**Project kick-off: round robot vacuum cleaner**

Our retail customers want a slim, round robot vacuum cleaner for flats with hard floors and short-pile rugs. It is for people who want the floor cleaned daily without handling a machine. Plan for 100,000 a year.

What it must do:

- Pass under furniture 90 mm off the floor and between chair legs 360 mm apart. Weigh at most 2.5 kg empty.
- Hold 0.15 kg of dust and empty without tools. Reach 1.5 kPa of suction, and clean a path at least as wide as its own body.
- Run 1.8 hours on a charge, at 14.4 V nominal and 17 W on average.
- Drive at 0.25 m/s or more, turn on the spot, climb a 10° ramp continuously and cross 10 mm door sills.
- Notice furniture ahead at a push of 5 N or less. Never drive off a stair, and stop when lifted.
- Let the owner clear hair, and change the battery, with bare hands or a household screwdriver.
- Have a switch that cuts the battery from all drives for transport.

It must work with our existing dock, adapter and remote control. The adapter gives 19 V, 0.6 A, through the dock or a 5.5 × 2.1 mm barrel plug. The dock has two sprung contacts that press upward, 83 mm apart and 54 mm behind the robot's foremost point; the robot parks within 6 mm of them. Dock and remote signal by infrared at 38 kHz.

We are a plastics moulder with a hand-assembly line. No mould may need more than four slides, and the line works with electric screwdrivers at benches.

## Design

**What the floor and the furniture ask**

I aim for 2.0 kg empty, so 2.15 kg with dust, or 21.1 N.

- Ramp: 21.1 × sin 10° = 3.7 N.
- Energy: 17 W × 1.8 h = 30.6 Wh.
- Knock at 0.31 m/s: ½ × 2.15 × 0.31² = 0.10 J.

**1. Sweep wide, suck narrow**

A roller brush needs a third brush motor, and hair winds round it. The fan takes 12 of the 17 W, and the other 5 W must already feed wheels, side brushes and electronics. So two side brushes rake dirt to a plain mouth, 76 by 24.5 mm. They turn 97 mm off centre and reach 72 mm. That sweeps 338 mm, and inward the tips come to 25 mm from the centreline, inside the mouth's edge at 38 mm.

**2. Keep the nose down with one caster**

The drive wheels stand level with the robot's centre, 244 mm apart, so the robot turns on the spot. One caster ahead carries the rest, which puts the centre of mass ahead of the axle. The 195 g battery therefore stands on edge 74 mm ahead, between mouth and caster, and the fan sits 104 mm behind. I estimate the centre of mass 22 mm ahead, still to be weighed. With the pack 74 mm behind instead, it would move back by 0.195 × 148 / 2.0 = 14 mm, leaving only 8 mm for starts and ramps. The bin fills the middle.

**3. The wheel sets the height**

On a 10 mm sill, a 67 mm wheel touches the edge at 45° and needs a grip of about 1.0. A 50 mm wheel touches at 53° and needs 1.3, so I take 67 mm. Above it come 1.2 mm of air, a 1.5 mm hood, the deck and the lid: 78 mm, and 78.4 mm at the button.

**4. Arms that drop the wheels but don't kick down**

Each wheel swings on an arm and drops 15 mm. The motor lies on the pivot, so its leads only twist by the arm's 19°. Traction tends to swing the arm down, and a high pivot makes this worse. The wheel carries 7.7 N with an empty bin, and the spring pulls 3.8 N at 34.5 mm. With the pivot 30 mm high, the arm leaves its stop at (46 × 7.7 − 34.5 × 3.8) / 30 = 7.4 N, or about 6 N once the arm's own weight is counted. With the same spring moment, a pivot 60 mm high would halve that to about 3 N, below the 3.3 N of rated traction.

**5. Torque from a small motor**

| Per wheel | Needed | Available |
|---|---|---|
| Ramp | 3.7 / 2 × 0.0335 = 0.06 N m | 0.11 N m rated |
| 10 mm sill, full bin | 8.4 N × 24 mm = 0.20 N m | 0.45 N m peak |

Three spur stages, 12/50, 12/50 and 12/44, give 63.7 to 1. The motor's 5,600 rpm becomes 88 rpm, or 0.31 m/s. At peak torque the last mesh carries 0.45 / 0.0154 = 29 N, or about 29 / (5 × 0.7 × 0.4) = 21 MPa at the wheel's tooth root, which acetal takes; the PA6 pinion's weaker root is still to be worked out. The middle gear is PA6, so that acetal never runs on acetal. The outer bronze bush sees up to about 44 N, in reverse, when the overhung tyre and the mesh push it much the same way: 44 / (6 × 6) = 1.2 MPa. A closed two-piece case keeps hair out.

**6. Suction from 52 mm**

At 18,000 rpm a 52 mm impeller has a tip speed of 49 m/s, and ρu² is 2.9 kPa, so 1.5 kPa asks for about half of it. A 40 mm impeller would have only 1.7 kPa to draw on. Impeller and shroud are PA6-GF30, welded together and balanced at a rim on the back. Air passes mouth, bin, mesh, pleated filter, fan and a foam pad, and leaves by seven rear vents. Foam gaskets seal the bin at both ends; its front and back lean, so it wedges onto them. A film flap keeps dust in when the fan stops.

**7. A nose that feels, climbs and looks down**

- **Bumper.** It covers the front half and gives 4 mm. Two switches face its inner wall, 29° to each side. Straight ahead they trip after about 2.4 mm, at 2 × (0.7 + 0.24 × 2.4) = 2.6 N plus the switches' own force. The springs absorb only a tenth of the 0.10 J; after that the wall lands on tongues of the chassis, not on the switches.
- **Sills.** The bumper's lower edge is 13 mm up. Behind it the chassis slopes down to 10 mm at 22°, so the nose rides up only on higher sills.
- **Stairs.** Three infrared sensors look down; their boards also carry the 38 kHz receivers for dock and remote. The front one leads the caster's contact by 42 mm. With 50 ms of delay, the robot must brake at 1.8 m/s², or 3.9 N.

**8. Power and wires**

Four 18650 cells hold 14.4 × 2.6 = 37.4 Wh; 2.0 Ah cells would give 28.8 Wh and fall short. One board over the battery takes all leads on keyed sockets. The sockets carry 2 A per pole, so the pack uses two poles each way for its 3.2 A peak. Brush plugs have three poles, so they can't go into a switch's two-pole socket. Leads to the rear run in channels beside the bin bay, outside the air path. The two leads to the top shell have loops, so they can be plugged before it closes.

**Making, at 100,000 a year**

- Body, bin, hoods, gear cases and fan housing: moulded ABS, with draft and mostly 1.5 to 2 mm walls. The bumper needs the most slides: four.
- Gears: moulded acetal and PA6. Motor pinions: hobbed brass. Axles: turned steel. Bushes: sintered bronze.
- Tyres and scraper: moulded TPE. Brush hubs: TPU moulded round nylon tufts.
- Charging pads: stamped, nickel-plated brass.
- Gaskets, felt, flap and windows: die-cut.
- Bought: motors, battery, switches, filters, connectors, pins and screws.

**Assembly and service**

1. Build wheel arms, fan, caster and bin at side benches.
2. Fit pads, caster, sensors, jack and brush motors to the chassis.
3. Lay in the arms, screw on the hoods and hook on the springs.
4. Add switches, fan and main board; plug in the leads.
5. Plug in the top shell's two leads, lower it and drive eight screws from below.
6. Slide on the bumper and screw on its retainer.
7. Add battery, covers, scraper and brushes. The bin is already in the top shell, fitted before the lid.

The owner lifts the bin out by hand. The caster's roller pulls out of its snap seats, one screw frees each brush, and two free the battery cover.

**Check against the brief**

| Target | Verdict |
|---|---|
| 90 mm furniture | Met: 78.4 mm |
| 360 mm chair legs | Met: body 320 mm, soft brush tips 338 mm |
| 2.5 kg | To be tested: estimate 2.0 kg |
| 0.15 kg of dust | To be tested: about 0.4 l ahead of the mesh; emptying without tools is met |
| 1.5 kPa | To be tested |
| Path as wide as the body | Met: 338 against 320 mm; pick-up from short-pile rugs, without a roller brush, to be tested |
| 1.8 h | To be tested: 2.2 h at 17 W from full capacity |
| 0.25 m/s, turning on the spot | Met: 0.31 m/s at the motor's rated speed; both drive wheels lie level with the centre |
| 10° ramp | Torque met on the slope; getting onto it is to be tested, because the tail, 10 mm up and 141 mm behind the axle, touches the floor from 4° of pitch, and then only springs and arm weight press the wheels down; their grip must be worked out, and the tail raised if it falls short |
| 10 mm sill | Missed on a square edge: the charging pads' steep frames, 9 mm up, catch on it before the caster does, and need gently sloped fronts. Lifting the caster's 23 mm roller then takes about 17 N, as the sill's push also tips the nose up. The drive wheels' torque suffices for that, with 27 N at most, but grip is open, the inlet plate hangs 8.3 mm above the floor, and the tail touches down while the caster stands on the sill |
| 5 N touch | Straight ahead 2.6 N plus the switches' force, to be tested; a push square on the side moves the wall only 1.0 of the 2.1 mm that a switch needs, and isn't noticed until each side gets a switch that trips within the 2 mm of float |
| Stairs | Forward to be tested; missed in reverse, where no sensor looks down |
| Stop when lifted | Switches are pressed about 1.7 mm and trip at 0.8; the stop itself is to be tested |
| Hair and battery | Hair met on brushes and roller, by hand or with one screw; to be tested on the drive axles, as their wheels don't come off from below and may need an opening to the axle; battery to be tested, as its plug sits about 40 mm up inside the pocket and may have to move down |
| Dock, adapter, remote | Contacts met: pads 83 mm apart, with 2 mm of flat left at 6 mm off; a rear jack takes the barrel plug; infrared range, and charging at 0.55 of the adapter's 0.6 A, to be tested |
| Transport switch | Met: a rocker under the lid, between battery and all drives |
| Four slides | Met: at most four, on the bumper |
| Screwdriver line | Suits all screws; whether it can also press, glue, weld and balance is to be asked of the buyer |

Weak spots still open:

- A wheel blocked on a grippy floor can pull up to 13 N and swing its arm down, so the controller must read drop switches and encoders together.
- The wheel hoods clear the top shell by only 0.1 mm, less than mouldings vary, so the deck needs relief above them.

Open points:

- The robot can back off a stair and fall on someone, so before release, sensors behind both drive wheels must watch the floor and stop it. The model still lacks these sensors. To be worked out are their seats, at least 42 mm behind the axle so that the robot has the same distance to brake as at the front, two more sockets on the main board, and the way of their leads, because the main switch's leads lie behind the left wheel. Until they are in, reversing must stay short, over floor just crossed.

design.py (build123d, millimetres) builds the pieces and their assembly, and ends with product, the parts list, where each made piece names the folder of its shop programs. Its other words: bodies: what moves as one, the first standing still; joins: how the copies of a body hold; joints: a tree, each at 0 in the pose drawn; stops: copies that meet at the end of a range; couples: gears, screws, belts and cables; followers: pushed along until they touch; rolls: how it runs on the floor; springs: their two ends; cables: drawn only; order: each copy with the way it comes from, and how far; show: about six seconds of the product at work; along: threaded on before the wire is fixed; limbs: a latch, tab or flap that bends as part of its piece; yearly: how many are made in a year; spec: the ratings, loads, sizes and flows of such a product; drives: what moves each axis; tools: tool points with their payload. Part 1 of 3:

FILE: design.py
"""Round robot vacuum with direct suction. +y is forward; the origin lies on the floor under the centre."""

from functools import cache
from math import acos, atan2, cos, degrees, hypot, radians, sin, sqrt, tan

from build123d import *


# Body
BUMPER_R, REAR_R, FRONT_R, DISC_R, RIM_R = 160, 155.5, 148.6, 138, 143.5
WALL, DRAFT, RIB = 2, 1, 1.3
BELLY, SHOULDER, LEDGE, SEAM, DECK, RIM, TOP = 10, 12.5, 16.3, 44, 72, 77, 78  # heights
FLOOR, CEILING, PLATE = BELLY + 2.4, DECK - 2.2, TOP - WALL
BELLY_R, STEP_R = 130, 143
RAMP_R, RAMP_TOP = 134, 13.6  # the nose rides up on any sill that passes under the bumper
BUMPER_END, REAR_END = 1, -7
PILLARS = [(141, -37.5), (54, -49.5), (59.5, -131), (72, 104)]
WELL_D, PILLAR_TOP = 8.6, 60
LABEL, LABEL_Y = (96, 38), -50
MOP_SLOT, MOP_AT, MOP_TURN = (11.5, 22), (89, -72), 12
RECESS = 1.6
GUSSETS = (116, 128, 140, 150)  # degrees from straight ahead

# Thread-forming screws: pilot, clearance and boss
BIG_PILOT, BIG_CLEAR, BIG_BOSS = 2.4, 3.2, 6
PILOT, CLEAR, BOSS = 1.8, 2.5, 4.6

# Lid, panel and button
SPLIT_Y, SPLIT_GAP = 76, 0.9
BUTTON_D, RING_R, STRIP_W = 34, 20.6, 36
BUTTON_FOOT, BUTTON_FLANGE, FLANGE_T = 69.6, 74.7, 1.2
KEY_TOP, KEY_TRAVEL, KEY_LASH = 4.3, 0.3, 0.4  # the lash keeps the key free at all tolerances
BUTTON_TRAVEL = KEY_LASH + KEY_TRAVEL
BUTTON_CEILING, BUTTON_OVERTRAVEL = TOP - 1.2, 0.15  # the key's board gives this much before the cap lands on its guide
HINGE_X, HINGE_Y, HINGE_Z, HINGE_D, LID_OPEN = 81, 90, 72.7, 3, 95
NECK_W, NECK_DEPTH, NECK_R, NECK_HEEL, HINGE_W = 22, 4, 14.7, 3.5, 29
STOP_Z = PLATE - 0.6  # the panel is thicker where the open lid bears on it
PANEL_SCREWS, PANEL_SEAT = [(HINGE_X - 15, 81.5), (HINGE_X + 15, 81.5), (45, 116)], DECK - 0.8  # four flank the lid's stops
BOWL_Y, BOWL_R = -133.5, 18.5
CATCH_AT, MAGNET_GAP, ROCKER_AT, BUZZER_AT = (32, -122), 0.5, (-98, -64), (26, 106)
KEY_BOARD, KEY_SCREW_X, KEY_BOARD_T = (36, 20), 14, 1.2
KEY_BOARD_Z = BUTTON_FOOT - KEY_LASH - KEY_TOP - KEY_BOARD_T
KEY_LAMP, KEY_LEAD = 7.5, (10, 9.5)

# Bumper
STROKE, FLOAT, RETAINER_R, RETAINER_T = 4, 2, 149, 3  # it gives rearward, and floats to each side
BUMPER_FOOT, BUMPER_BOSS_TOP = LEDGE - 0.3, LEDGE + 6.7
RETAINER_ANGLES, RETAINER_SCREW_R = (20, 55, 80.5), 156.6  # degrees from straight ahead
SCALLOP_R, SCALLOP_AT = 8.4, 152.5
TONGUE_ANGLES, SIDE_TONGUE, STUD, STUD_Y = (11, 36), (0.5, 16.5), (2.4, 5), 11
RETAINER_SEAT = BUMPER_FOOT - 1.1
SPRING_X, SPRING_Z, SPRING_SEAT, SPRING_FOOT, PEG_D, PEG_LENGTH = 31, 40, 137, 153.5, 5.3, 4.5
BUMP_ANGLE, BUMP_SWITCH_R, BUMP_SWITCH_Z = 29, 153, 28  # each switch points outward, at the bumper's own wall
SWITCH, SWITCH_HOLES, PLUNGER, SWITCH_TRAVEL = (13, 7, 5), (3.25, -5), 3.5, 2.4
WINDOW, WINDOW_T, WINDOW_R, WINDOW_Z = (18, 12), 0.5, BUMPER_R - 0.9, 30

# Sensors and charging
SENSOR_ANGLES, SENSOR_R, SENSOR, LENS_X = (0, 71.5, -71.5), 144.5, (27, 8.6), 6.3
SENSOR_EAR, SENSOR_SEAT, SENSOR_TOP = (16.2, -1.9), 22.1, 23.2
SENSOR_BOARD, SENSOR_BOARD_T = (40, 11.5), 1
SENSOR_FACE = RAMP_TOP + 0.8  # the lenses lie above the bumper's lower edge, clear of sills
LENS_D, LENS_T, LENS_FLAT = 6, 1.6, 2.8
OPTO_X, SHAFT_D, SHAFT_TOP = 9, 5, 19.5  # lamp and eye stand wider than their lenses, so that their beams cross
PAD_AT, PAD, PAD_FRAME, PAD_T, PAD_LEG, PAD_TAB = (41.5, 106), (16.5, 17), (25, 26), 0.3, 5, 4
PAD_R, PAD_RISE = 1.5, FLOOR - BELLY + 1
JACK_ANGLE, JACK_R, JACK_Z = 180, 152, 24

# Suction mouth, battery and bin
MOUTH_X, MOUTH_FRONT, MOUTH_REAR = 38, 65, 40.5
SILL, LINTEL, NOSE_LEAN, BACK_LEAN = 26, 39, 10, 4
NOZZLE_Y, GASKET_T, GASKET_GAP = 39.5, 3, 2
INLET_X, INLET_REAR, INLET_SCREWS = 54, 28.5, [(-26, 32), (0, 32), (26, 32)]
INLET_RAMP = 5  # length over which the plate's tips rise to the belly
COVER_X, COVER_REAR, COVER_FRONT, COVER_SCREW = 72.5, 56, 85, (50, 87)
COVER_SEAT, COVER_CUP, INLET_SEAT = 11.9, 13.3, BELLY + 0.2  # heights at their screws
PACK, PACK_Y, PACK_Z = (133, 19, 38), 74, 14.4  # four 18650 cells, two by two
POCKET, POCKET_TOP = (135, 20.4), 52.5
NICHE, NICHE_AT = (15.5, 6), (-48.7, 60.8)  # beside the pocket, under the pack's socket
LIP_X, LIP_REAR, LIP_TOP = MOUTH_X + 1, 61.9, 14.3  # the cover's lip between mouth and pocket
TAB_X, TAB_W, TAB_REACH, TAB_LEDGE = 65, 10, 2.2, BELLY + 1.9  # the cover's rear tabs
BIN_X, BIN_NOSE_X, BIN_FRONT, BIN_REAR, BIN_FOOT, BIN_TOP, BIN_WALL = 75, 45, 28, -37.3, 18, 70, 1.6
BAY_PLAY, BAY_WALL, BAY_SIDE, BIN_LEAN = 1.2, 2.1, 2.6, 1.2
GUARD_X, CHANNEL_X, GUARD_TOP = 83.1, 87, 30  # a channel for leads on each side of the bay
BAY_FOOT, FILTER_Y, FILTER_X, FILTER_Z = 14.2, (-32, -24, -21.5), 73, (BIN_TOP + BIN_FOOT + BIN_WALL) / 2
FILTER, MESH, SEAL_T = (143, 46.4), (2 * FILTER_X, 50), 5
SEAL_PROUD = 1.25  # the filter's seal stands proud of it, and clamps the mesh's frame in its channels

# Wheels
WHEEL_D, WHEEL_W, WHEEL_X, LUGS, HUB_R = 67, 20, 112, 36, 29.3
AXLE_Z = WHEEL_D / 2
PIVOT_Y, PIVOT_Z, DROP = 46, 30, 19  # the pivot lies low, so that traction doesn't swing the arm down
CASE_X, CASE_SPLIT, CASE_W, CASE_WALL = 92.5, 11.5, 18.7, 1.8
COLLAR_D, TRUNNION_D, THRUST_D, THRUST_T = 28, 9, 11, 0.5
CAN_R, CAN_LENGTH, CAN_HOLE, CAN_TAB, CAN_TAP = 12.2, 30.8, 8.5, 9.2, 2  # 370 motor: two M3 holes, 17 apart, that take 2 of screw
MOTOR_SCREW_SEAT = 2.2
PINION_TEETH, WHEEL_TEETH, OUTPUT_TEETH, FINE, COARSE, SHIFT, BACKLASH = 12, 50, 44, 0.5, 0.7, 0.3, 0.14
FINE_SPAN, COARSE_SPAN = FINE * (PINION_TEETH + WHEEL_TEETH) / 2, COARSE * (PINION_TEETH + OUTPUT_TEETH) / 2
PINION_W, PINION_BORE, PINION_Z = 4, 2, 2.1
AXLE_D, AXLE_SEAT_D, AXLE_FLATS, AXLE_STEPS, AXLE_TAP = 5.96, 7, 5, (6.5, 11.9, 21, 29), 6
BUSH = (6, 9, 6)
HOOD_ROOF, HOOD_WALL, HOOD_SCREWS = 58, 1.5, [(101, -26.5), (101, 68.8), (121, 47)]
HOOD_TIES = (4, -4, -7)
HORN_Z, HORN_T, HORN_HOLE, STRIKER_V, ANCHOR_Y, ANCHOR_D, DROP_SWITCH = 64.5, 2.8, 2.6, 4.5, -14, 4.4, (95, 37.8)
SPRING_LINE = CASE_X + CASE_SPLIT + HORN_T / 2

# Caster and side brushes
CASTER_Y, WELL_R, WELL_TOP, CUP_R, TRAIL = 111, 25.3, 34, 24.2, 9
ROLLER_D, ROLLER_END_D, ROLLER_W, PIN_NECK = 23, 18, 22, 2.84
STEM_D, STEM_GROOVE, STEM_TOP, CASTER_BOSS_TOP = 4, 47.2, 49.5, 47
CLIP_SEAT = (3.2, 0.65)  # DIN 6799
BRUSH_AT, BRUSH_HUB_D, BRUSH_ARM, BRUSH_REACH, BRUSH_DROOP = (97, 92), 27, 28, 72, 8
BRUSH_TURN = {1: 2, -1: 181}
DISH_R, HUB_RING_R, BRUSH_RELIEF_R = 33, 14.8, 21
GEARMOTOR_EAR, GEARMOTOR_SEAT, GEARMOTOR_OFFSET, GEARMOTOR_TABS = 18, 7.5, 12, (8.5, -8.5)

# Fan
FAN_Y, BULGE_R, FAN_OUT, FAN_FLOOR, FAN_SEAM = -104, 38, -76, 30.5, 45.9
FAN_WALL, DUCT, DUCT_END, IMPELLER_D, EYE_D, BLADES = 1.6, (15, 36), 36, 52, 24, 9
HOOD_IN, HOOD_X = (FAN_SEAM + FAN_WALL, 59), 34
FAN_EARS, FAN_EAR_R, FAN_TAP = (34, 149, 244), 43, 4.2
# The duct opens into a chamber that spreads the air over the exhaust pad; its sizes run along and across the duct
CHAMBER_FRONT, CHAMBER_SIDES, CHAMBER_WALL, CHAMBER_R, EXHAUST_SEAT = 34.6, (1, 41), 1.8, 152.7, 45.3
VENT, VENT_X, VENT_Z, VENT_PITCH, VENTS = (3.3, 22.5), 18.5, 30, 5, 7

# Pieces cut from sheet
CUT_R, FELT, BATTERY_PAD = 2, (15, 6, 2), (26, 12, 4)
FLAP, FLAP_T, FLAP_HINGE, FLAP_OPEN = (78, 31), 0.1, 52, 40
NOZZLE_GASKET, FAN_GASKET = ((82.2, 21), (74, 13)), ((2 * HOOD_X + 8, 19.5), (2 * HOOD_X, 11.5))
EXHAUST_PAD = (CHAMBER_SIDES[1] - CHAMBER_SIDES[0] + 1, 32, 4)

# Main board
BOARD_X, BOARD_REAR, BOARD_FRONT, BOARD_CORNER, BOARD_Z, BOARD_T = 62, 48.5, 131, 20, 57, 1.6
BOARD_POSTS = [(47.5, 52.5), (29.3, 125.7)]
# JST PH sockets, 2.0 pitch: poles, x, y, turn; the battery's hangs under the board
SOCKETS = {
    "right wheel": (6, 57, 59, 90), "left wheel": (6, -57, 59, -90),
    "right drop": (2, 57, 71, 90), "left drop": (2, -57, 71, -90),
    "right brush": (3, 57, 94, 90), "left brush": (3, -57, 94, -90),  # three poles, so that no switch's plug fits
    "right sensor": (5, 57, 105.5, 90), "left sensor": (5, -57, 105.5, -90),
    "right bumper": (2, 41, 122, 0), "left bumper": (2, -41, 122, 0),
    "front sensor": (5, 0, 126, 180), "pads": (2, -16, 126, 180), "button": (4, 16, 126, 180),
    "battery": (5, *NICHE_AT, 0), "main switch": (4, -33, 54, 0), "jack": (2, -21, 54, 0), "fan": (4, 33, 54, 0),
}
SENSOR_SOCKET = (5, 0, -1.3, 180)

FAR = BUMPER_R + 10  # beyond the robot
ADD, CUT, KEEP = Mode.ADD, Mode.SUBTRACT, Mode.INTERSECT


def polar(r, angle, about=(0, 0)):
    return about[0] + r * cos(radians(angle)), about[1] + r * sin(radians(angle))


def ahead(r, angle):
    """The point at r from the centre, so many degrees to the right of straight ahead."""
    return polar(r, 90 - angle)


def pair(*points):
    return [(side * x, y) for x, y in points for side in (1, -1)]


def slope(angle):
    return tan(radians(angle))


def nozzle_face(z):
    return NOZZLE_Y + (z - SILL) * slope(NOSE_LEAN)


def bin_back(z):
    return BIN_REAR - (z - BIN_FOOT) * slope(BACK_LEAN)


def facing(angle, r=0, z=0):
    """A frame at r from the centre, whose y points outward."""
    return Rot(0, 0, -angle) * Pos(0, r, z)


# Gear centres, from the arm's pivot: forward and up
OUTPUT_AT = (-PIVOT_Y, AXLE_Z - PIVOT_Z)
SECOND_AT = polar(COARSE_SPAN, 25, OUTPUT_AT)
FIRST_ANGLE = degrees(atan2(SECOND_AT[1], SECOND_AT[0]) + acos(hypot(*SECOND_AT) / 2 / FINE_SPAN))
FIRST_AT = polar(FINE_SPAN, FIRST_ANGLE)
MOTOR_SCREWS = [polar(CAN_HOLE, FIRST_ANGLE + turn) for turn in (90, -90)]
LOBES = [(OUTPUT_AT, 16.5), (SECOND_AT, 13.5), (FIRST_AT, 13.5), ((0, 0), 14.2)]
CASE_EARS = [(polar(21.3, 125, OUTPUT_AT), 125), (polar(19, 45), 45)]
RIB_SCREW = (-28.6, -9)  # the third screw lies in a rib across the drum
CASE_SCREWS = [*(at for at, _ in CASE_EARS), RIB_SCREW]
BRUSH_ANGLE = degrees(atan2(BRUSH_AT[1], BRUSH_AT[0]))
GEARMOTOR_SCREWS = [polar(GEARMOTOR_EAR, BRUSH_ANGLE + turn, BRUSH_AT) for turn in (90, -90)]
FAN_POSTS = [polar(FAN_EAR_R, angle, (0, FAN_Y)) for angle in FAN_EARS]


# Sketches


def outline(points, radius=0):
    """A polygon; a third number at a point rounds that corner."""
    clockwise = sum(a[0] * b[1] - b[0] * a[1] for a, b in zip(points, [*points[1:], points[0]])) < 0
    with BuildSketch() as sketch:
        Polygon(*[p[:2] for p in (points[::-1] if clockwise else points)], align=None)
        for x, y, *own in points:
            if r := own[0] if own else radius:
                fillet(sketch.vertices().sort_by_distance((x, y, 0))[0], r)
    return sketch.sketch


def rect(x0, x1, y0, y1, radius=0):
    return outline([(x0, y0), (x1, y0), (x1, y1), (x0, y1)], radius)


def centred(size, at=(0, 0), radius=0, grow=0):
    x, y = size[0] / 2 + grow, size[1] / 2 + grow
    return rect(at[0] - x, at[0] + x, at[1] - y, at[1] + y, radius)


def disc(r, at=(0, 0)):
    with BuildSketch() as sketch, Locations(at):
        Circle(r)
    return sketch.sketch


def bar(a, b, width):
    """A strip with round ends from a to b."""
    with BuildSketch() as sketch, Locations(((a[0] + b[0]) / 2, (a[1] + b[1]) / 2)):
        SlotCenterToCenter(hypot(b[0] - a[0], b[1] - a[1]), width, rotation=degrees(atan2(b[1] - a[1], b[0] - a[0])))
    return sketch.sketch


def hexagon(flats):
    return outline([polar(flats / sqrt(3), 60 * k) for k in range(6)])


# Features, for use inside a BuildPart


def drafted(sketch, z0, z1, draft=DRAFT):
    """The sketch, extruded from z0 to z1; it narrows on the way."""
    solids = []
    for face in sketch.faces():
        face = face if face.normal_at().Z > 0 else -face
        way = (0, 0, abs(z1 - z0))
        solid = Solid.extrude_taper(face, way, draft) if draft else Solid.extrude(face, way)
        solids.append(Pos(0, 0, z0) * (solid if z1 > z0 else solid.mirror(Plane.XY)))
    return solids


def pad(sketches, z0, z1, draft=DRAFT, mode=ADD, at=Location()):
    sketches = sketches if isinstance(sketches, list) else [sketches]
    add([at * solid for sketch in sketches for solid in drafted(sketch, z0, z1, draft)], mode=mode)


def revolved(section):
    return Solid.revolve(Plane.XZ * outline(section).face(), 360, Axis.Z)


def turn(section, points=((0, 0),), mode=ADD, at=Location()):
    """Revolves a section of (r, z) about an upright axis at each point."""
    solid = revolved(section)
    add([at * Pos(x, y) * solid for x, y in points], mode=mode)


def post(d, z0, z1, points=((0, 0),), draft=DRAFT, mode=ADD, at=Location()):
    turn([(0, z0), (d / 2, z0), (d / 2 - abs(z1 - z0) * slope(draft), z1), (0, z1)], points, mode, at)


def bore(d, z0, z1, points=((0, 0),), lead=0.3, at=Location(), draft=0):
    """A hole from its mouth at z0 to z1, with a lead-in chamfer."""
    mouth = [(d / 2 + lead, z0), (d / 2, z0 + (lead if z1 > z0 else -lead))] if lead else [(d / 2, z0)]
    turn([(0, z0), *mouth, (d / 2 - abs(z1 - z0) * slope(draft), z1), (0, z1)], points, CUT, at)


def cored(d, z0, z1, points=((0, 0),), lead=0.3, at=Location()):
    """A hole with draft for its core pin."""
    bore(d, z0, z1, points, lead, at, 0.55)


def crosswise(sketch, x0, x1):
    """A sketch of (y, z), extruded along x."""
    return Solid.extrude(Plane.YZ.offset(x0) * sketch.face(), (x1 - x0, 0, 0))


def wedge(foot, z0, head, z1):
    """The solid between two outlines that lean differently on each side."""
    return Solid.make_loft([Pos(0, 0, z) * sketch.face().outer_wire() for sketch, z in ((foot, z0), (head, z1))], ruled=True)


def symmetric():
    """Keeps the right half and mirrors it."""
    split(bisect_by=Plane.YZ)
    mirror(about=Plane.YZ)


UPRIGHT = Location(Plane.XZ)  # a sketch of (x, z); heights then run along -y


# Body

DISH = [(0, BELLY - 1), (DISH_R + 5, BELLY - 1), (27, BELLY + 1, 10), (21.5, LEDGE, 3), (0, LEDGE)]


def wheel_box(grow=0):
    """The room for one wheel and its arm, in plan."""
    x0, x1, x2, x3 = CASE_X - 0.5 - grow, WHEEL_X - 1.5 - grow, WHEEL_X - 0.4 + grow, WHEEL_X + WHEEL_W + 1.3 + grow
    y0, y1, y2 = 21 + grow, 38.5 + grow, 63.3 + grow
    r = 1.5 + grow
    return outline([(x0, -y0, r), (x1, -y0), (x1, -y1, r), (x3, -y1, r), (x3, y1, r), (x2, y1), (x2, y2, r), (x0, y2, r)])


def saddles():
    """Cuts the seats of the arm's collar and trunnion."""
    for d, x0, x1 in ((COLLAR_D, CASE_X - 8, CASE_X + 1), (TRUNNION_D, WHEEL_X - 1, WHEEL_X + 5.2)):
        r = d / 2 + 0.12
        add(crosswise(disc(r, (PIVOT_Y, PIVOT_Z)), x0, x1), mode=CUT)


def inlet_outline(grow=0):
    half = [(INLET_X - 6.5 + grow, INLET_REAR - grow, 7), (INLET_X + grow, COVER_REAR - 0.2 + 2 * grow)]
    return outline(half + [(-x, *rest) for x, *rest in half[::-1]])


def mouth_duct():
    """The air's way from the mouth to the nozzle."""
    rear = MOUTH_REAR + (SILL - BELLY) * slope(0.7)
    duct = outline([(MOUTH_REAR, BELLY), (MOUTH_FRONT, BELLY), (nozzle_face(LINTEL), LINTEL), (36, LINTEL), (36, SILL), (rear, SILL)])
    return crosswise(duct, -50, 50) & drafted(rect(-MOUTH_X, MOUTH_X, 20, MOUTH_FRONT, 6), BELLY, SEAM, 0.7)[0]


def cover_ear(x, grow=0):
    root, tip = COVER_FRONT - 1, COVER_SCREW[1] + 4 + grow
    return outline([(x - 6.5 - grow, root), (x + 6.5 + grow, root), (x + 4.2 + grow, tip, 2), (x - 4.2 - grow, tip, 2)])


def spring_pocket(grow=0):
    """It flares, so that it finds the spring and lets it follow the bumper's float."""
    back, near, wide = SPRING_SEAT - grow, 3.3 + grow, 6 + grow
    return outline([(SPRING_X - near, back), (SPRING_X + near, back), (SPRING_X + wide, 148 + 2 * grow), (SPRING_X - wide, 148 + 2 * grow)])


def chamber_plan(grow=0):
    return rect(CHAMBER_FRONT - grow, 60 - grow, CHAMBER_SIDES[0] - grow, CHAMBER_SIDES[1] + grow, 0.7 + grow)


def sensor_frames():
    return [facing(angle, SENSOR_R) for angle in SENSOR_ANGLES]


@cache
def make_chassis():
    step = LEDGE + WALL
    with BuildPart() as part:
        # Tub: the rear wall is the robot's skin, the front wall stands behind the bumper
        inside = [
            (FRONT_R - 2.3, step), (STEP_R - 1.8, step), (STEP_R - 2, SHOULDER + WALL), (BELLY_R + 7, SHOULDER + WALL), (BELLY_R - 0.5, FLOOR),
            (0, FLOOR),
        ]
        turn([(0, BELLY), (REAR_R - 0.6, BELLY), (REAR_R, SEAM), (FRONT_R - 2, SEAM), *inside])
        rear_room = revolved([
            (STEP_R - 4, SHOULDER + WALL), (REAR_R - WALL - 0.5, SHOULDER + WALL, 1), (REAR_R - WALL, SEAM + 1), (STEP_R - 4, SEAM + 1),
        ])
        behind = crosswise(outline([(-FAR, 0), (REAR_END - 2.6, 0), (REAR_END - 2, SEAM + 2), (-FAR, SEAM + 2)]), -FAR, FAR)
        add(rear_room & behind, mode=CUT)
        pad(outline([(57.3, 110), (59.2, 121.5), (63.5, 130), (85, 113), (80, 100)]) & disc(RAMP_R), step, FLOOR, mode=CUT)  # cores the land

        # Wheel box with the saddles of the arm and the bosses of the hood
        pad(wheel_box(2), BELLY + 1, PIVOT_Z, 0.5)
        pad(
            [rect(CASE_X - 4, CASE_X, PIVOT_Y - 16.5, PIVOT_Y + 16.5, 1), rect(WHEEL_X, WHEEL_X + 3.2, PIVOT_Y - 6.6, PIVOT_Y + 7, 1)], BELLY + 1,
            PIVOT_Z, 0.5,
        )
        post(BIG_BOSS, BELLY + 1, PIVOT_Z, HOOD_SCREWS, 0.5)
        pad(
            [bar((x, y), (x, y + reach), width) for (x, y), reach, width in zip(HOOD_SCREWS, HOOD_TIES, (5.4, 5.4, 1.6))], BELLY + 1, PIVOT_Z - 1,
            0.5,
        )
        pad(wheel_box(0.25), PIVOT_Z, BELLY - 1, 0.5, CUT)
        pad([rect(CASE_X - 1.5, WHEEL_X - 1, 26, 64.2), rect(WHEEL_X - 2, WHEEL_X + 0.5, 38.6, 64.2)], BELLY, FLOOR, 0)
        saddles()
        cored(BIG_PILOT, PIVOT_Z, PIVOT_Z - 10, HOOD_SCREWS)

        # Floor over the recesses, battery pocket, nozzle, caster well and brush dish
        pad([rect(-COVER_X - 2, COVER_X + 2, INLET_REAR - 2, COVER_FRONT + 2, 3), cover_ear(COVER_SCREW[0], 2)], BELLY + 1, FLOOR + RECESS)
        pad(centred(POCKET, (0, PACK_Y), 2.9, 1.9), BELLY + 1, POCKET_TOP + WALL, 0.5)
        crown = LINTEL + 4.5
        nozzle = outline([
            (nozzle_face(FLOOR), FLOOR), (MOUTH_FRONT + 1, FLOOR), (nozzle_face(crown) + 1.8, LINTEL - 0.2), (nozzle_face(crown) + 1.6, crown),
            (nozzle_face(crown), crown),
        ])
        add(crosswise(nozzle, -50, 50) & drafted(rect(-MOUTH_X - 3.4, MOUTH_X + 3.4, 30, 70), BELLY, SEAM + 1)[0])
        turn([
            (0, BELLY + 1), (WELL_R + 2, BELLY + 1), (WELL_R + 1.6, WELL_TOP + WALL, 5), (4.8, WELL_TOP + WALL), (4.6, CASTER_BOSS_TOP),
            (0, CASTER_BOSS_TOP),
        ], [(0, CASTER_Y)])
        turn([(0, BELLY + 1), (DISH_R + 1, BELLY + 1), (28, FLOOR + 1.2), (22.4, step), (0, step)], [BRUSH_AT])
        pad(Pos(*MOP_AT) * Rot(0, 0, MOP_TURN) * centred(MOP_SLOT, radius=2.5, grow=1.8), BELLY + 1, BELLY + 8)

        # Pillars for the top shell, posts for the board, bosses
        post(WELL_D + 3.8, BELLY + 1, PILLAR_TOP + 1.5, PILLARS, 0.5)
        x, y = PILLARS[0]
        pad(Rot(0, 0, degrees(atan2(y, x))) * rect(hypot(x, y), REAR_R - 1.2, -4.6, 4.6), SHOULDER + 1, SEAM - 1, 0.5)
        pad(rect(x - 6.6, x, y, y + 5.6), SHOULDER + 1, PIVOT_Z - 1, 0.5)
        turn([(0, BELLY + 1), (4.1, BELLY + 1), (3.7, BOARD_Z - 8), (2.5, BOARD_Z - 7), (2.4, BOARD_Z), (0, BOARD_Z)], BOARD_POSTS)
        post(BIG_BOSS, BELLY + 1, step + GEARMOTOR_SEAT, GEARMOTOR_SCREWS)
        post(BOSS + 0.2, FLOOR, BIN_FOOT, INLET_SCREWS[1:])
        turn([(0, FLOOR), (5.6, FLOOR), (5.5, 15.2), (2.4, 15.2), (2.3, 20.5), (0, 20.5)], [COVER_SCREW])

        # Ribs that carry the bin and stiffen the floor
        ribs = [bar((x, -30), (x, 23), RIB) for x in (20, 62)] + [bar((-2, y), (70, y), RIB) for y in (-26, 0)]
        pad(ribs, BELLY + 1, BIN_FOOT, 0.5)
        pad([bar((66, -54), (118, -46), RIB), bar((54, -57), (58.5, -124), RIB), bar((-2, -50), (47, -50), RIB)], BELLY + 1, BIN_FOOT, 0.5)
        pad(bar((GUARD_X, -36), (GUARD_X, 24), 1.6), BELLY + 1, GUARD_TOP, 0.5)  # keeps the leads from under the bay's wall
        pad([facing(angle) * rect(-RIB / 2, RIB / 2, REAR_R - 12, REAR_R - 1.5) for angle in GUSSETS], SHOULDER + 1, SEAM - 8, 0.55)

        # Behind the bumper: walls round the scallops, spring pocket, sensor frames
        scallops = [ahead(SCALLOP_AT, angle) for angle in RETAINER_ANGLES]
        add([
            solid & revolved([(0, 0), (FRONT_R - 1, 0), (FRONT_R - 1, 50), (0, 50)])
            for p in scallops for solid in drafted(disc(SCALLOP_R + 2, p), BELLY + 1, SEAM, 0.5)
        ])
        pad((spring_pocket(WALL) - spring_pocket()) & disc(FRONT_R - 1), BELLY + 1, SEAM, 0.5)
        ramp = [(-1, BELLY + 1), (3, BELLY + 1), (2.7, SPRING_Z - 4.3), (1.2, SPRING_Z - 3.1), (-1, SPRING_Z - 3.1)]
        add(crosswise(outline([(SPRING_SEAT + y, z) for y, z in ramp]), SPRING_X - 4.6, SPRING_X + 4.6))
        pad(rect(-10, 10, CASTER_Y + WELL_R - 1.5, SENSOR_R - 5.5), BELLY + 1, SENSOR_SEAT)
        for frame in sensor_frames()[:2]:
            pad(rect(-15.5, 15.5, -6.3, 2.5, 1), BELLY + 1, SENSOR_SEAT, at=frame)
            post(BOSS + 0.4, BELLY + 1, SENSOR_SEAT, pair(SENSOR_EAR), at=frame)

        # Underside: raised shoulder, with the flats at the nose, ahead of the brush and under the fan left standing
        shoulder = revolved([
            (BELLY_R - 4, BELLY - 1), (BELLY_R - 4, BELLY), (BELLY_R, BELLY, 8), (BELLY_R + 7.5, SHOULDER, 8), (REAR_R - 0.55, SHOULDER, 2.5),
            (REAR_R - 0.5, SHOULDER + 3), (FAR, SHOULDER + 3), (FAR, BELLY - 1),
        ])
        land = outline([(54.5, 108), (56.5, 122.5, 15), (62.5, 134), (94, 112), (85, 92)])
        flats = [outline([(-29, 110), (29, 110), (26.5, 150), (-26.5, 150)]), land, disc(BULGE_R, (0, FAN_Y))]
        add(shoulder.cut(*[solid for flat in flats for solid in drafted(flat, SHOULDER + 0.5, BELLY - 2, 12)]), mode=CUT)
        ring = revolved([
            (RAMP_R, 0), (FAR, 0), (FAR, SEAM + 1), (FRONT_R - 0.25, SEAM + 1), (FRONT_R, LEDGE), (STEP_R, LEDGE), (STEP_R - 0.05, RAMP_TOP),
            (RAMP_R, BELLY),
        ])
        add(ring & crosswise(outline([(REAR_END + 0.1, 0), (FAR, 0), (FAR, 50), (REAR_END - 0.3, 50)]), -FAR, FAR), mode=CUT)
        pad(outline([(110.5, 61.5), (119.5, 36), (136, 36), (126, 68)]), BELLY, BELLY + 0.5, 70, CUT)  # facet ahead of the wheel
        turn(DISH, [BRUSH_AT], CUT)
        inner, low = BRUSH_HUB_D / 2, LEDGE - 2.5
        turn([(inner - 0.1, LEDGE), (inner, low), (HUB_RING_R - 0.1, low), (HUB_RING_R, LEDGE)], [BRUSH_AT])  # keeps hair off the brush's shaft

        # Tongues that carry the bumper: its wall lands on the front ones, and windows in the side ones bound its return and float
        stop = disc(bumper_skin(step) - WALL, (0, -STROKE))
        tongues = [facing(angle) * rect(-5, 5, FRONT_R - 1.5, BUMPER_R) & stop for angle in TONGUE_ANGLES]
        pad([*tongues, rect(FRONT_R - 1.5, BUMPER_R - WALL - FLOAT - 0.9, *SIDE_TONGUE)], LEDGE, step, 0)
        window = (STUD_Y - STUD[1] / 2 - STROKE - 0.3, STUD_Y + STUD[1] / 2)
        pad(rect(RETAINER_R - FLOAT, RETAINER_R + STUD[0] + FLOAT, *window), LEDGE - 1, step + 0.5, 0, CUT)
        pad(rect(FRONT_R - 4, FRONT_R + 1, window[0] - 0.4, window[1] + 0.4), SEAM + 1, step, 0.5, CUT)

        # Openings in the front wall, and the posts of the switch
        pad([disc(SCALLOP_R + 0.3, p) for p in scallops], SEAM + 1, BELLY + 1, 0.5, CUT)
        pad(spring_pocket(0.3) & rect(0, FAR, SPRING_SEAT + 4, FAR), SEAM + 1, SPRING_Z - 5, 0.5, CUT)
        frame, (peg, screw) = facing(BUMP_ANGLE, BUMP_SWITCH_R), pair(SWITCH_HOLES)
        pad(rect(-7.1, 7.1, -10, 2), SEAM + 1, BUMP_SWITCH_Z, 0.5, CUT, frame)
        post(BOSS + 0.4, LEDGE, BUMP_SWITCH_Z, [peg, screw], 0.5, at=frame)
        post(2.1, BUMP_SWITCH_Z, BUMP_SWITCH_Z + 3, [peg], at=frame)
        cored(PILOT, BUMP_SWITCH_Z, BUMP_SWITCH_Z - 8, [screw], at=frame)
        for frame in sensor_frames()[:2]:
            pad(rect(-SENSOR_BOARD[0] / 2 - 0.7, SENSOR_BOARD[0] / 2 + 0.7, -5.3, 9), SEAM + 1, SENSOR_SEAT, mode=CUT, at=frame)
            pad(rect(-SENSOR[0] / 2 - 0.3, SENSOR[0] / 2 + 0.3, -SENSOR[1] / 2 - 0.3, 9), SENSOR_SEAT, BELLY - 1, 0.5, CUT, frame)
            cored(PILOT, SENSOR_SEAT, SENSOR_SEAT - 4.95, pair(SENSOR_EAR), at=frame)
        pad(centred(SENSOR, grow=RAMP_TOP - BELLY), BELLY, RAMP_TOP, 45, CUT, sensor_frames()[0])  # no edge for a sill to catch on

        # Pockets from below
        cover = centred((2 * COVER_X, COVER_FRONT - COVER_REAR), (0, (COVER_FRONT + COVER_REAR) / 2), 1.5, 0.2)
        pad([cover, cover_ear(COVER_SCREW[0], 0.2), inlet_outline(0.2)], BELLY, BELLY + RECESS, 0, CUT)
        pad(rect(-LIP_X - 0.3, LIP_X + 0.3, LIP_REAR - 0.6, PACK_Y), BELLY + 1, LIP_TOP + 0.1, mode=CUT)
        pad(rect(14.6, 15.4, COVER_FRONT, CASTER_Y - 19), BELLY, BELLY + 0.4, 12, CUT)  # seam from the cover to the caster's well
        post(7.8, BELLY, COVER_CUP, [COVER_SCREW], 0, CUT)
        for y0, y1, z in ((COVER_REAR - 0.2, COVER_REAR + 5.2, BELLY + 1), (COVER_REAR - TAB_REACH - 0.6, COVER_REAR, TAB_LEDGE)):
            pad(rect(TAB_X - TAB_W / 2 - 0.4, TAB_X + TAB_W / 2 + 0.4, y0, y1), z, FLOOR + RECESS + 1, 0, CUT)
        pad(centred(POCKET, (0, PACK_Y), 1), BELLY + 1, POCKET_TOP, 0.5, CUT)
        add(mouth_duct(), mode=CUT)
        well = [
            (0, BELLY), (WELL_R + 0.6, BELLY), (WELL_R, BELLY + 0.6), (WELL_R - 0.3, WELL_TOP, 3), (4.5, WELL_TOP), (4.2, WELL_TOP - 1),
            (0, WELL_TOP - 1),
        ]
        turn(well, [(0, CASTER_Y)], CUT)
        bore(STEM_D + 0.2, WELL_TOP - 1, CASTER_BOSS_TOP, [(0, CASTER_Y)])
        pad(centred(LABEL, (0, LABEL_Y), 2), BELLY, BELLY + 0.4, 0, CUT)
        pad(Pos(*MOP_AT) * Rot(0, 0, MOP_TURN) * centred(MOP_SLOT, radius=0.8), BELLY, BELLY + 6.2, mode=CUT)
        post(WELL_D, BELLY, PILLAR_TOP - WALL, PILLARS, 0.5, CUT)
        for p in PILLARS:
            mouth = SHOULDER if hypot(*p) > BELLY_R else BELLY
            turn([(0, mouth - 1), (WELL_D / 2 + 1.7, mouth - 1), (WELL_D / 2 - 0.3, mouth + 1), (0, mouth + 1)], [p], CUT)
        bore(BIG_BOSS + 0.3, PILLAR_TOP + 1.5, PILLAR_TOP, PILLARS, 0.6)
        bore(BIG_CLEAR, PILLAR_TOP - WALL, PILLAR_TOP, PILLARS, 0)
        post(4.6, BELLY, BOARD_Z - 9.5, BOARD_POSTS, 0.5, CUT)
        cored(PILOT, BOARD_Z, BOARD_Z - 7.5, BOARD_POSTS)
        cored(BIG_PILOT, step + GEARMOTOR_SEAT, step - 0.7, GEARMOTOR_SCREWS)
        bore(10.3, step, LEDGE, [BRUSH_AT])
        cored(PILOT, BELLY + RECESS, BIN_FOOT, INLET_SCREWS[1:])
        cored(PILOT, COVER_CUP, COVER_CUP + 6, [COVER_SCREW])

        # Frame of the charging pad, with slots for its legs
        pad(centred(PAD_FRAME, PAD_AT, 3), BELLY, BELLY - 1, 20)
        slots = [centred((PAD_LEG + 0.4, 1.1), (PAD_AT[0], PAD_AT[1] + side * (PAD[1] / 2 + 0.6))) for side in (1, -1)]
        pad(slots, BELLY - 1, FLOOR + 1, 0, CUT)
        symmetric()

        # Fan posts, exhaust chamber with the ribs of its pad, vents, niches of the jack and the battery's plug
        seat = FAN_FLOOR - 2.2
        post(4.6, BELLY + 3, FAN_FLOOR + 3.8, FAN_POSTS[2:], 0.5)
        post(4.6, BELLY + 1, FAN_FLOOR + 3.8, FAN_POSTS[:2], 0.5)
        for p, foot in zip(FAN_POSTS, (BELLY + 1, BELLY + 1, BELLY + 3)):
            pad([bar(polar(3.6, a, p), polar(-3.6, a, p), 1.5) for a in (0, 90)], foot, seat, 0.5)
        cored(PILOT, FAN_FLOOR + 3.8, FAN_FLOOR - 6.5, FAN_POSTS, 0.2)
        near, far = CHAMBER_SIDES
        ribs = [rect(EXHAUST_SEAT - 1.6, EXHAUST_SEAT, *span) for span in ((near - 1, near + 2.5), (far - 2.5, far + 1))]
        walls = [drafted(sketch, SHOULDER + 1, FAN_SEAM - 0.6, 0.5)[0] for sketch in (chamber_plan(CHAMBER_WALL) - chamber_plan(), *ribs)]
        within = revolved([(0, 0), (REAR_R - 1.2, 0), (REAR_R - 1.2, SEAM), (CHAMBER_R, SEAM), (CHAMBER_R, TOP), (0, TOP)])
        add([FAN * OUTLET * wall & within for wall in walls])
        notch = rect(CHAMBER_FRONT - 3, CHAMBER_FRONT + 1, DUCT[0] - FAN_WALL - 0.8, DUCT[1] + FAN_WALL + 0.8)
        pad(notch, FAN_SEAM, FAN_FLOOR - 0.5, mode=CUT, at=FAN * OUTLET)
        for x in (VENT_X + k * VENT_PITCH for k in range(VENTS)):
            skin = sqrt(REAR_R**2 - x**2)
            pad(centred(VENT, (x, VENT_Z), 1.2, 0.05), skin + 1.5, skin - 4, mode=CUT, at=UPRIGHT)
        pad(rect(-9, 9, JACK_R - WALL - 0.2, REAR_R - 1.5), SHOULDER + 1, JACK_Z + 9, 0.55, at=facing(JACK_ANGLE))
        pad(centred((14, 14), (0, JACK_Z), 3), -REAR_R - 1, -JACK_R, 3, CUT, facing(JACK_ANGLE) * UPRIGHT)
        bore(8.2, -JACK_R, -JACK_R + WALL + 0.4, [(0, JACK_Z)], at=facing(JACK_ANGLE) * UPRIGHT)
        x, y = NICHE_AT
        pad(centred((NICHE[0] + 3.4, NICHE[1] + 1.4), (x, y - 1), 1), FLOOR + 1, POCKET_TOP + WALL, 0.5)
        pad(centred((3.4, 2), (-BOARD_POSTS[0][0], y - 4.6)), FLOOR + 1, BOARD_Z - 8, 0.5)  # web to the board's post
        pad(centred((NICHE[0], NICHE[1] + 4), (x, y + 2), 0.8), BELLY + 1, POCKET_TOP, 0.5, CUT)
        pad(centred((13, 5.5), (x, y + 0.55), 0.5), POCKET_TOP, POCKET_TOP + WALL + 1, 0, CUT)
    return part.part


def bin_plan(grow, z, grow_x=0):
    """The bin's box and its nose at one height, grown all round."""
    lean = (z - BIN_FOOT) * slope(BIN_LEAN)
    x, nose_x, nose_y = BIN_X + lean + grow + grow_x, BIN_NOSE_X + lean + grow, nozzle_face(z) - GASKET_GAP + grow
    box = rect(-x, x, bin_back(z) - grow, BIN_FRONT + lean + grow, 4 + grow)
    return [box, outline([(-nose_x, 0), (nose_x, 0), (nose_x, nose_y, 3 + grow), (-nose_x, nose_y, 3 + grow)])]


def bin_body(grow, z0, z1, grow_x=0):
    """It leans out at front and back, so that it wedges onto both gaskets."""
    box, nose = (wedge(foot, z0, head, z1) for foot, head in zip(bin_plan(grow, z0, grow_x), bin_plan(grow, z1, grow_x)))
    return box.fuse(nose)


@cache
def make_top_shell():
    with BuildPart() as part:
        # Deck with the front wall, then the higher rear rim
        front = revolved([(0, CEILING), (FRONT_R - 2.6, CEILING), (FRONT_R - 2.2, SEAM), (FRONT_R - 0.2, SEAM), (FRONT_R - 0.6, DECK), (0, DECK)])
        rim = revolved([
            (RIM_R - 2, CEILING + 1), (RIM_R, CEILING + 1), (RIM_R + 0.5, SEAM), (REAR_R, SEAM), (REAR_R - 0.6, RIM, 1.2), (RIM_R + 0.8, RIM),
            (RIM_R + 0.2, RIM - 0.6), (RIM_R, DECK), (RIM_R - 2, DECK),
        ])
        # The rim's inner edge is chamfered
        hollow = revolved([
            (RIM_R - 3, SEAM - 1), (REAR_R - WALL, SEAM - 1), (REAR_R - WALL - 0.55, RIM - WALL), (RIM_R + 2.2, RIM - WALL), (RIM_R + 2, CEILING),
            (RIM_R - 3, CEILING),
        ])
        add(front)
        for body, y, mode in ((rim, REAR_END - 0.25, ADD), (hollow, REAR_END - 2.2, CUT)):
            add(body & crosswise(outline([(-FAR, SEAM - 2), (y, SEAM - 2), (y - 0.4, RIM + 0.01, 1.2), (-FAR, RIM + 0.01)]), -FAR, FAR), mode=mode)
        # Lip on which the bumper glides
        lip = revolved([(FRONT_R - 2.6, DECK), (FRONT_R - 0.9, DECK), (FRONT_R - 1, RIM), (FRONT_R - 2.5, RIM)])
        add(lip & under_flange(6, 0.2))

        # Bay of the bin, with pockets for its cover's tabs and notches for nozzle and fan
        pocket = (2 * (HOOK_X + THUMB_TAB + 2.3), 16)
        add(bin_body(BAY_PLAY + BAY_WALL, BAY_FOOT, CEILING + 1, BAY_SIDE))
        pad(centred(pocket, (0, CATCH_Y), 2 + BAY_WALL, BAY_WALL), CEILING + 1, CATCH_Z - 9 - BAY_WALL)
        add(bin_body(BAY_PLAY, BAY_FOOT - 1, DECK + 1, BAY_SIDE), mode=CUT)
        pad(centred(pocket, (0, CATCH_Y), 2), DECK + 1, CATCH_Z - 9, mode=CUT)
        pad(rect(-MOUTH_X - 4.4, MOUTH_X + 4.4, 33, 52), BAY_FOOT - 1, LINTEL + 5.2, mode=CUT)
        pad(rect(-HOOD_X - 6.6, HOOD_X + 6.6, -50, -34), BAY_FOOT - 1, HOOD_IN[1] + 5.2, mode=CUT)

        # Finger recess
        backing = Pos(0, BOWL_Y) * revolved([(0, DECK - 10), (BOWL_R - 3.8, DECK - 10, 9), (BOWL_R + 2, DECK), (BOWL_R + 4, RIM), (0, RIM)])
        under_skin = revolved([
            (0, SEAM), (REAR_R - 1.5, SEAM), (REAR_R - 1.5, RIM - 1), (RIM_R + 1.2, RIM - 1), (RIM_R + 1.2, DECK - 1), (0, DECK - 1),
        ])
        add(backing & under_skin)
        turn([(0, DECK - 8), (BOWL_R - 5, DECK - 8, 8), (BOWL_R, DECK), (BOWL_R + 2.3, RIM + 0.5), (0, RIM + 0.5)], [(0, BOWL_Y)], CUT)

        # Bosses and ribs
        add([drafted(disc(BIG_BOSS / 2 + 0.2, p), RIM, PILLAR_TOP, 0.7)[0] & under_skin for p in PILLARS])
        cored(BIG_PILOT, PILLAR_TOP, CEILING + 0.4, PILLARS)
        ribs = [((50, -58), (56, -124)), ((60, -50), (134, -46)), ((-2, -108), (54.5, -108)), ((-2, -80), (52, -80)), ((54, -102), (100, -96))]
        pad([bar(a, b, RIB) for a, b in ribs], CEILING + 0.5, CEILING - 5, 0.5)
        pad(rect(SPRING_X - 0.9, SPRING_X + 0.9, SPRING_SEAT - 1, 144), CEILING + 0.5, SEAM, 0.5)
        post(BOSS, CEILING + 0.5, KEY_BOARD_Z + KEY_BOARD_T, [(KEY_SCREW_X, SPLIT_Y)])
        cored(PILOT, KEY_BOARD_Z + KEY_BOARD_T, DECK, [(KEY_SCREW_X, SPLIT_Y)])
        bore(BOSS + 0.2, DECK, PANEL_SEAT, PANEL_SCREWS)
        bore(CLEAR, PANEL_SEAT, CEILING, PANEL_SCREWS, 0)

        # Cradle and slot for the lid's hinge
        for z0, z1 in ((DECK, PLATE - 0.8), (CEILING, CEILING - 0.8)):
            pad(centred((HINGE_W + 3, 6.8), (HINGE_X, HINGE_Y), 1), z0, z1)
        r = HINGE_D / 2 + 0.1
        add(crosswise(bar((HINGE_Y, HINGE_Z), (HINGE_Y, TOP), 2 * r), HINGE_X - HINGE_W / 2 - 0.2, HINGE_X + HINGE_W / 2 + 0.2), mode=CUT)
        pad(rect(HINGE_X - NECK_W / 2 - 0.4, HINGE_X + NECK_W / 2 + 0.4, SPLIT_Y - NECK_DEPTH - 1, HINGE_Y + 4), TOP, CEILING - 1, mode=CUT)
        symmetric()

        # Guide and down stop of the button, holes for its lamp and for the buzzer's sound, seats of magnet and main switch
        guide_top = BUTTON_CEILING - BUTTON_TRAVEL - BUTTON_OVERTRAVEL
        post(6.7, DECK, guide_top, [(0, SPLIT_Y)], 0.5)
        bore(4.25, guide_top, CEILING, [(0, SPLIT_Y)], 0.2)
        bore(4, DECK, CEILING, [(0, SPLIT_Y + KEY_LAMP)], 0)
        bore(10, DECK, CEILING, [BUZZER_AT], 0)
        post(9.4, CEILING + 0.5, DECK - 4.6, [CATCH_AT])
        bore(6.1, DECK, DECK - 3, [CATCH_AT])
        pad(centred((28, 22), ROCKER_AT, 3), CEILING + 0.5, CEILING - 1.6)
        pad(centred((24, 18), ROCKER_AT, 1.5), DECK, CEILING, mode=CUT)
        pad(centred((19.2, 12.9), ROCKER_AT), CEILING, CEILING - 2, 0, CUT)
    return part.part


def top_disc():
    """The disc that lid and panel share: a plate with a rounded edge and a skirt."""
    turn([(0, PLATE), (DISC_R - 1.7, PLATE), (DISC_R - 1.6, DECK), (DISC_R - 0.1, DECK), (DISC_R, PLATE + 0.4), (DISC_R - 0.05, TOP, 0.8), (0, TOP)])


@cache
def make_front_panel():
    edge = SPLIT_Y + SPLIT_GAP / 2
    with BuildPart() as part:
        top_disc()
        pad([centred((NECK_W + 15, 12), at, 2) for at in pair((HINGE_X, edge + 3.6))], PLATE, STOP_Z, 30)
        add(crosswise(outline([
            (edge, DECK - 1), (150, DECK - 1), (150, TOP + 1), (edge + 1, TOP + 1), (edge + 1, TOP), (edge, TOP, 0.6),
        ]), -150, 150), mode=KEEP)
        # Ring round the button, and the grooves that mark the centre strip
        turn([
            (0, TOP), (RING_R, TOP, 0.6), (RING_R, PLATE), (RING_R - 0.1, DECK), (RING_R - 1.5, DECK), (RING_R - 1.6, BUTTON_FLANGE),
            (0, BUTTON_FLANGE),
        ], [(0, SPLIT_Y)])
        bore(BUTTON_D + 0.6, TOP, DECK, [(0, SPLIT_Y)], 0.4)
        for x in (STRIP_W / 2, -STRIP_W / 2):
            pad(rect(x - 0.55, x + 0.55, SPLIT_Y + 3, 140), TOP + 0.01, TOP - 0.6, 12, CUT)
        # Screw bosses, and pads that keep the hinge in its cradles
        post(BOSS, PLATE, PANEL_SEAT, pair(*PANEL_SCREWS))
        cored(PILOT, PANEL_SEAT, TOP - 1, pair(*PANEL_SCREWS))
        pad(
            [centred((2.4, 2.6), p) for p in pair(*[(HINGE_X + side * (HINGE_W / 2 - 1.5), HINGE_Y) for side in (1, -1)])], PLATE,
            HINGE_Z + HINGE_D / 2 + 0.15,
        )
    return part.part

def gooseneck():
    """Side view of a hinge arm: it swings round the panel's edge, and its leg meets that edge when the lid is open."""
    axis, edge = (HINGE_Y, HINGE_Z), (SPLIT_Y + SPLIT_GAP / 2 - HINGE_Y, STOP_Z - HINGE_Z)
    leg = degrees(atan2(edge[1], edge[0]) + atan2(HINGE_D / 2, sqrt(hypot(*edge) ** 2 - HINGE_D**2 / 4))) + LID_OPEN
    with BuildSketch() as sketch:
        with Locations(axis):
            Circle(NECK_R + NECK_DEPTH)
            Circle(NECK_R, mode=CUT)
        add(outline([axis, polar(30, 180, axis), polar(45, 225, axis), polar(30, leg, axis)]), mode=KEEP)
        add(rect(HINGE_Y - NECK_R - NECK_DEPTH, HINGE_Y - NECK_R, HINGE_Z, PLATE + 0.3))
        add(bar(axis, polar(NECK_R + NECK_DEPTH / 2, leg, axis), HINGE_D))
        # The leg thickens toward its heel, where the stop bends it most
        heel = [(0, 0), (HINGE_D / 2 - 0.1, 0), (NECK_HEEL, -NECK_R), (NECK_HEEL - 1.5, 0.2 - NECK_R - NECK_DEPTH), (-1, 0.2 - NECK_R - NECK_DEPTH)]
        add(Pos(*axis) * outline(heel))
    return sketch.sketch


@cache
def make_lid():
    edge = SPLIT_Y - SPLIT_GAP / 2
    with BuildPart() as part:
        top_disc()
        add(crosswise(outline([
            (-150, DECK - 1), (edge, DECK - 1), (edge, TOP, 0.6), (edge - 1, TOP), (edge - 1, TOP + 1), (-150, TOP + 1),
        ]), -150, 150), mode=KEEP)
        bore(2 * RING_R + 1.4, TOP, DECK, [(0, SPLIT_Y)], 0.3)
        # Hinge arms with their trunnions, ribs and the seat of the magnet
        for side in (1, -1):
            x = side * HINGE_X
            add(crosswise(gooseneck(), x - NECK_W, x + NECK_W) & drafted(rect(x - NECK_W / 2, x + NECK_W / 2, 60, 100), PLATE + 0.3, 50)[0])
            add(crosswise(disc(HINGE_D / 2 - 0.02, (HINGE_Y, HINGE_Z)), x - HINGE_W / 2, x + HINGE_W / 2))
        lines = [(side * (HINGE_X + 4.8 * k), k % 2) for side in (1, -1) for k in range(-2, 3)]
        ribs = [
            bar((x, -sqrt(130**2 - x**2) if long else -48), (x, 72.5), 1.2) for x, long in lines
        ] + [bar((-120, y), (120, y), 1.4) for y in (50, -48)]
        pad(ribs, PLATE, DECK + 0.5, 0.5)
        post(8.6, PLATE, DECK + MAGNET_GAP, [CATCH_AT])
        bore(6.1, DECK + MAGNET_GAP, DECK + MAGNET_GAP + 3, [CATCH_AT])
    return part.part


@cache
def make_button():
    r, top = BUTTON_D / 2, TOP + 0.4
    with BuildPart() as part:
        # Cap with its flange and stem; the lamp shines through a symbol in the paint, which is left off
        stem = [(0, BUTTON_FOOT), (1.7, BUTTON_FOOT), (2, BUTTON_FOOT + 0.3), (2, BUTTON_CEILING)]
        flange = [(r - 1.4, BUTTON_FLANGE - FLANGE_T), (r + 1.6, BUTTON_FLANGE - FLANGE_T), (r + 1.6, BUTTON_FLANGE), (r, BUTTON_FLANGE)]
        turn([*stem, (r - 1.5, BUTTON_CEILING), *flange, (r - 0.1, top, 0.6), (0, top)])
    return part.part


def bumper_bosses():
    return pair(*[ahead(RETAINER_SCREW_R, angle) for angle in RETAINER_ANGLES])


def bumper_skin(z):
    return BUMPER_R - (z - BUMPER_FOOT) * slope(0.7)


def under_flange(rear, gap=0):
    """The room below the bumper's flange, whose underside falls toward the nose for the draft of its slide."""
    height = lambda y: RIM - 1.5 - gap - y * slope(0.5)
    return crosswise(outline([(rear, 0), (FAR, 0), (FAR, height(FAR)), (rear, height(rear))]), -FAR, FAR)


def bumper_room(grow=0):
    """What the bumper's inner wall encloses."""
    return revolved([(0, BELLY), (bumper_skin(BELLY) - WALL + grow, BELLY), (bumper_skin(TOP) - WALL + grow, TOP), (0, TOP)])


def window_cut(angle, grow, r, length):
    """A window's outline at r, carried outward along the nearest main axis."""
    face = facing(angle, r) * UPRIGHT * centred(WINDOW, (0, WINDOW_Z), max(CUT_R + grow, 1), grow).face()
    return Solid.extrude(face, ahead(length, 90 * round(angle / 90)))


@cache
def make_bumper():
    r = bumper_skin(RIM)
    with BuildPart() as part:
        turn([(RIM_R, BUMPER_FOOT), (BUMPER_R, BUMPER_FOOT), (r, RIM, 1.2), (RIM_R, RIM, 0.8)])
        room = bumper_room() & under_flange(-FAR / 2)
        add(room.fillet(0.6, room.faces().sort_by(Axis.Z)[-1].edges().filter_by(GeomType.LINE, reverse=True)), mode=CUT)
        add(crosswise(outline([
            (BUMPER_END, BUMPER_FOOT), (FAR, BUMPER_FOOT), (FAR, RIM + 0.01), (BUMPER_END + 0.6, RIM + 0.01, 1.2),
        ]), -FAR, FAR), mode=KEEP)
        post(BOSS + 0.2, BUMPER_FOOT, BUMPER_BOSS_TOP, bumper_bosses(), 0)
        cored(PILOT, BUMPER_FOOT, BUMPER_BOSS_TOP, bumper_bosses())
        # Pegs that grip the springs' end coils, and windows of the receivers
        pegs, seat, tip = pair((SPRING_X, SPRING_Z)), -SPRING_FOOT, PEG_LENGTH - SPRING_FOOT
        peg = revolved([(0, seat - 3), (3.85, seat - 3), (3.75, seat), (PEG_D / 2, seat), (2.4, tip - 0.3), (2.1, tip), (0, tip)])
        add([UPRIGHT * Pos(*p) * peg & bumper_room(0.5) for p in pegs])
        cored(2.4, tip, seat - 0.8, pegs, 0, UPRIGHT)
        for angle in SENSOR_ANGLES:
            add([window_cut(angle, 0.3, WINDOW_R, 3), window_cut(angle, -2, WINDOW_R, -3)], mode=CUT)
    return part.part


@cache
def make_retainer():
    with BuildPart() as part:
        foot = BUMPER_FOOT - RETAINER_T
        turn([(RETAINER_R, BUMPER_FOOT - WALL), (RETAINER_R + 4.4, foot), (BUMPER_R, foot, 0.6), (BUMPER_R, BUMPER_FOOT), (RETAINER_R, BUMPER_FOOT)])
        pad(rect(-FAR, FAR, BUMPER_END, FAR), 0, SEAM, 0, KEEP)
        pad([facing(angle) * rect(-17.5, 17.5, 140, 153.6, 2) for angle in SENSOR_ANGLES], 0, SEAM, 0, CUT)
        pad([disc(BRUSH_RELIEF_R, p) for p in pair(BRUSH_AT)], 0, SEAM, 0, CUT)
        # A stud at each end runs in a window of the chassis, so that the ends can't spread off it
        pad([centred(STUD, at) for at in pair((RETAINER_R + STUD[0] / 2, STUD_Y))], BUMPER_FOOT, LEDGE + 3.2, 0)
        bore(4.6, foot, RETAINER_SEAT, bumper_bosses(), 0)
        bore(CLEAR, RETAINER_SEAT, BUMPER_FOOT, bumper_bosses(), 0)
    return part.part


def die_cut(sketch, thickness):
    with BuildPart() as part:
        pad(sketch, 0, thickness, 0)
    return part.part


def make_receiver_window():
    return die_cut(centred(WINDOW, radius=CUT_R), WINDOW_T)


@cache
def make_battery_cover():
    with BuildPart() as part:
        with BuildSketch(Plane.XY.offset(BELLY)):
            add(rect(-COVER_X, COVER_X, COVER_REAR, COVER_FRONT, 1.3))
            add([cover_ear(x) for x, _ in pair(COVER_SCREW)])
            add([disc(28.5, p) for p in pair(BRUSH_AT)], mode=CUT)
        extrude(amount=RECESS)
        turn(DISH, pair(BRUSH_AT), CUT)
        post(7.4, BELLY, COVER_CUP, pair(COVER_SCREW), 0)
        pad(rect(-POCKET[0] / 2, POCKET[0] / 2, 60, PACK_Y + POCKET[1] / 2 - 1), BELLY + RECESS, 14, 0, CUT)
        # A lip carries the mouth's front face up, and laps under the pocket's wall
        lip = outline([(LIP_REAR, BELLY + RECESS), (LIP_REAR + 5, BELLY + RECESS), (LIP_REAR + 2.7, LIP_TOP), (LIP_REAR, LIP_TOP)])
        add(crosswise(lip, -LIP_X, LIP_X))
        add(mouth_duct(), mode=CUT)
        # Two tabs hook over the chassis's floor and hold the rear edge
        root, under, over = BELLY + RECESS - 0.2, TAB_LEDGE + 0.1, TAB_LEDGE + 1.7
        tab = outline([
            (COVER_REAR + y, z)
            for y, z in ((0, root), (2.3, root), (2.2, over), (0.6 - TAB_REACH, over), (-TAB_REACH, under + 0.8), (-TAB_REACH, under), (0, under))
        ])
        add([crosswise(tab, x - TAB_W / 2, x + TAB_W / 2) for x in (TAB_X, -TAB_X)])
        bore(4.8, BELLY, COVER_SEAT, pair(COVER_SCREW), 0.2)
        bore(CLEAR, COVER_SEAT, COVER_CUP, pair(COVER_SCREW), 0)
        pad(bar((0, COVER_FRONT - 7.8), (0, COVER_FRONT - 3.3), 4.5), BELLY, BELLY + 0.5, 30, CUT)  # nail groove
    return part.part


def scraper_line(inner, outer, end=COVER_REAR - 0.4):
    """A band along the mouth's rear edge and its two wings, between two distances from it."""

    def edge(d):
        half = [(MOUTH_X + 0.8 * d, MOUTH_REAR - d), (MOUTH_X + 0.6 + d, 46.5 - 0.2 * d), (MOUTH_X + 5.4 + 1.1 * d, end)]
        return [(-x, y) for x, y in half[::-1]] + half

    return outline(edge(outer) + edge(inner)[::-1]) if inner is not None else outline(edge(outer))


@cache
def make_inlet_plate():
    foot, top = INLET_SEAT - 1.9, BELLY + RECESS
    with BuildPart() as part:
        pad(inlet_outline(), foot, top, 0)
        pad(scraper_line(None, 1.5, COVER_REAR), foot, top, 0, CUT)
        pad(scraper_line(None, 4.2, COVER_REAR), top - 1, top, 0, CUT)  # rebate for the scraper's foot
        # The tips are ramps, so that a sill that slides along the belly passes under them
        tip = COVER_REAR - 0.2
        add(crosswise(outline([(tip - INLET_RAMP, foot), (tip, foot), (tip, BELLY)]), -FAR, FAR), mode=CUT)
        bore(4.6, foot, INLET_SEAT, INLET_SCREWS, 0)
        bore(CLEAR, INLET_SEAT, top, INLET_SCREWS, 0)
    return part.part


@cache
def make_scraper():
    top = BELLY + RECESS
    with BuildPart() as part:
        pad(scraper_line(0, 1.4), top, 1.5, DRAFT)
        pad(scraper_line(0.5, 4), top - 1.15, top, 0)  # foot, squeezed by the inlet plate
        # The wings end higher, so that the bristles pass under them, and rise to the belly at their tips, so that sills do
        under = outline([(MOUTH_REAR + 0.5, 0), (COVER_REAR, 0), (COVER_REAR, BELLY + 0.2), (46, 6), (MOUTH_REAR + 0.5, 1.4)])
        add(crosswise(under, -60, 60), mode=CUT)
    return part.part
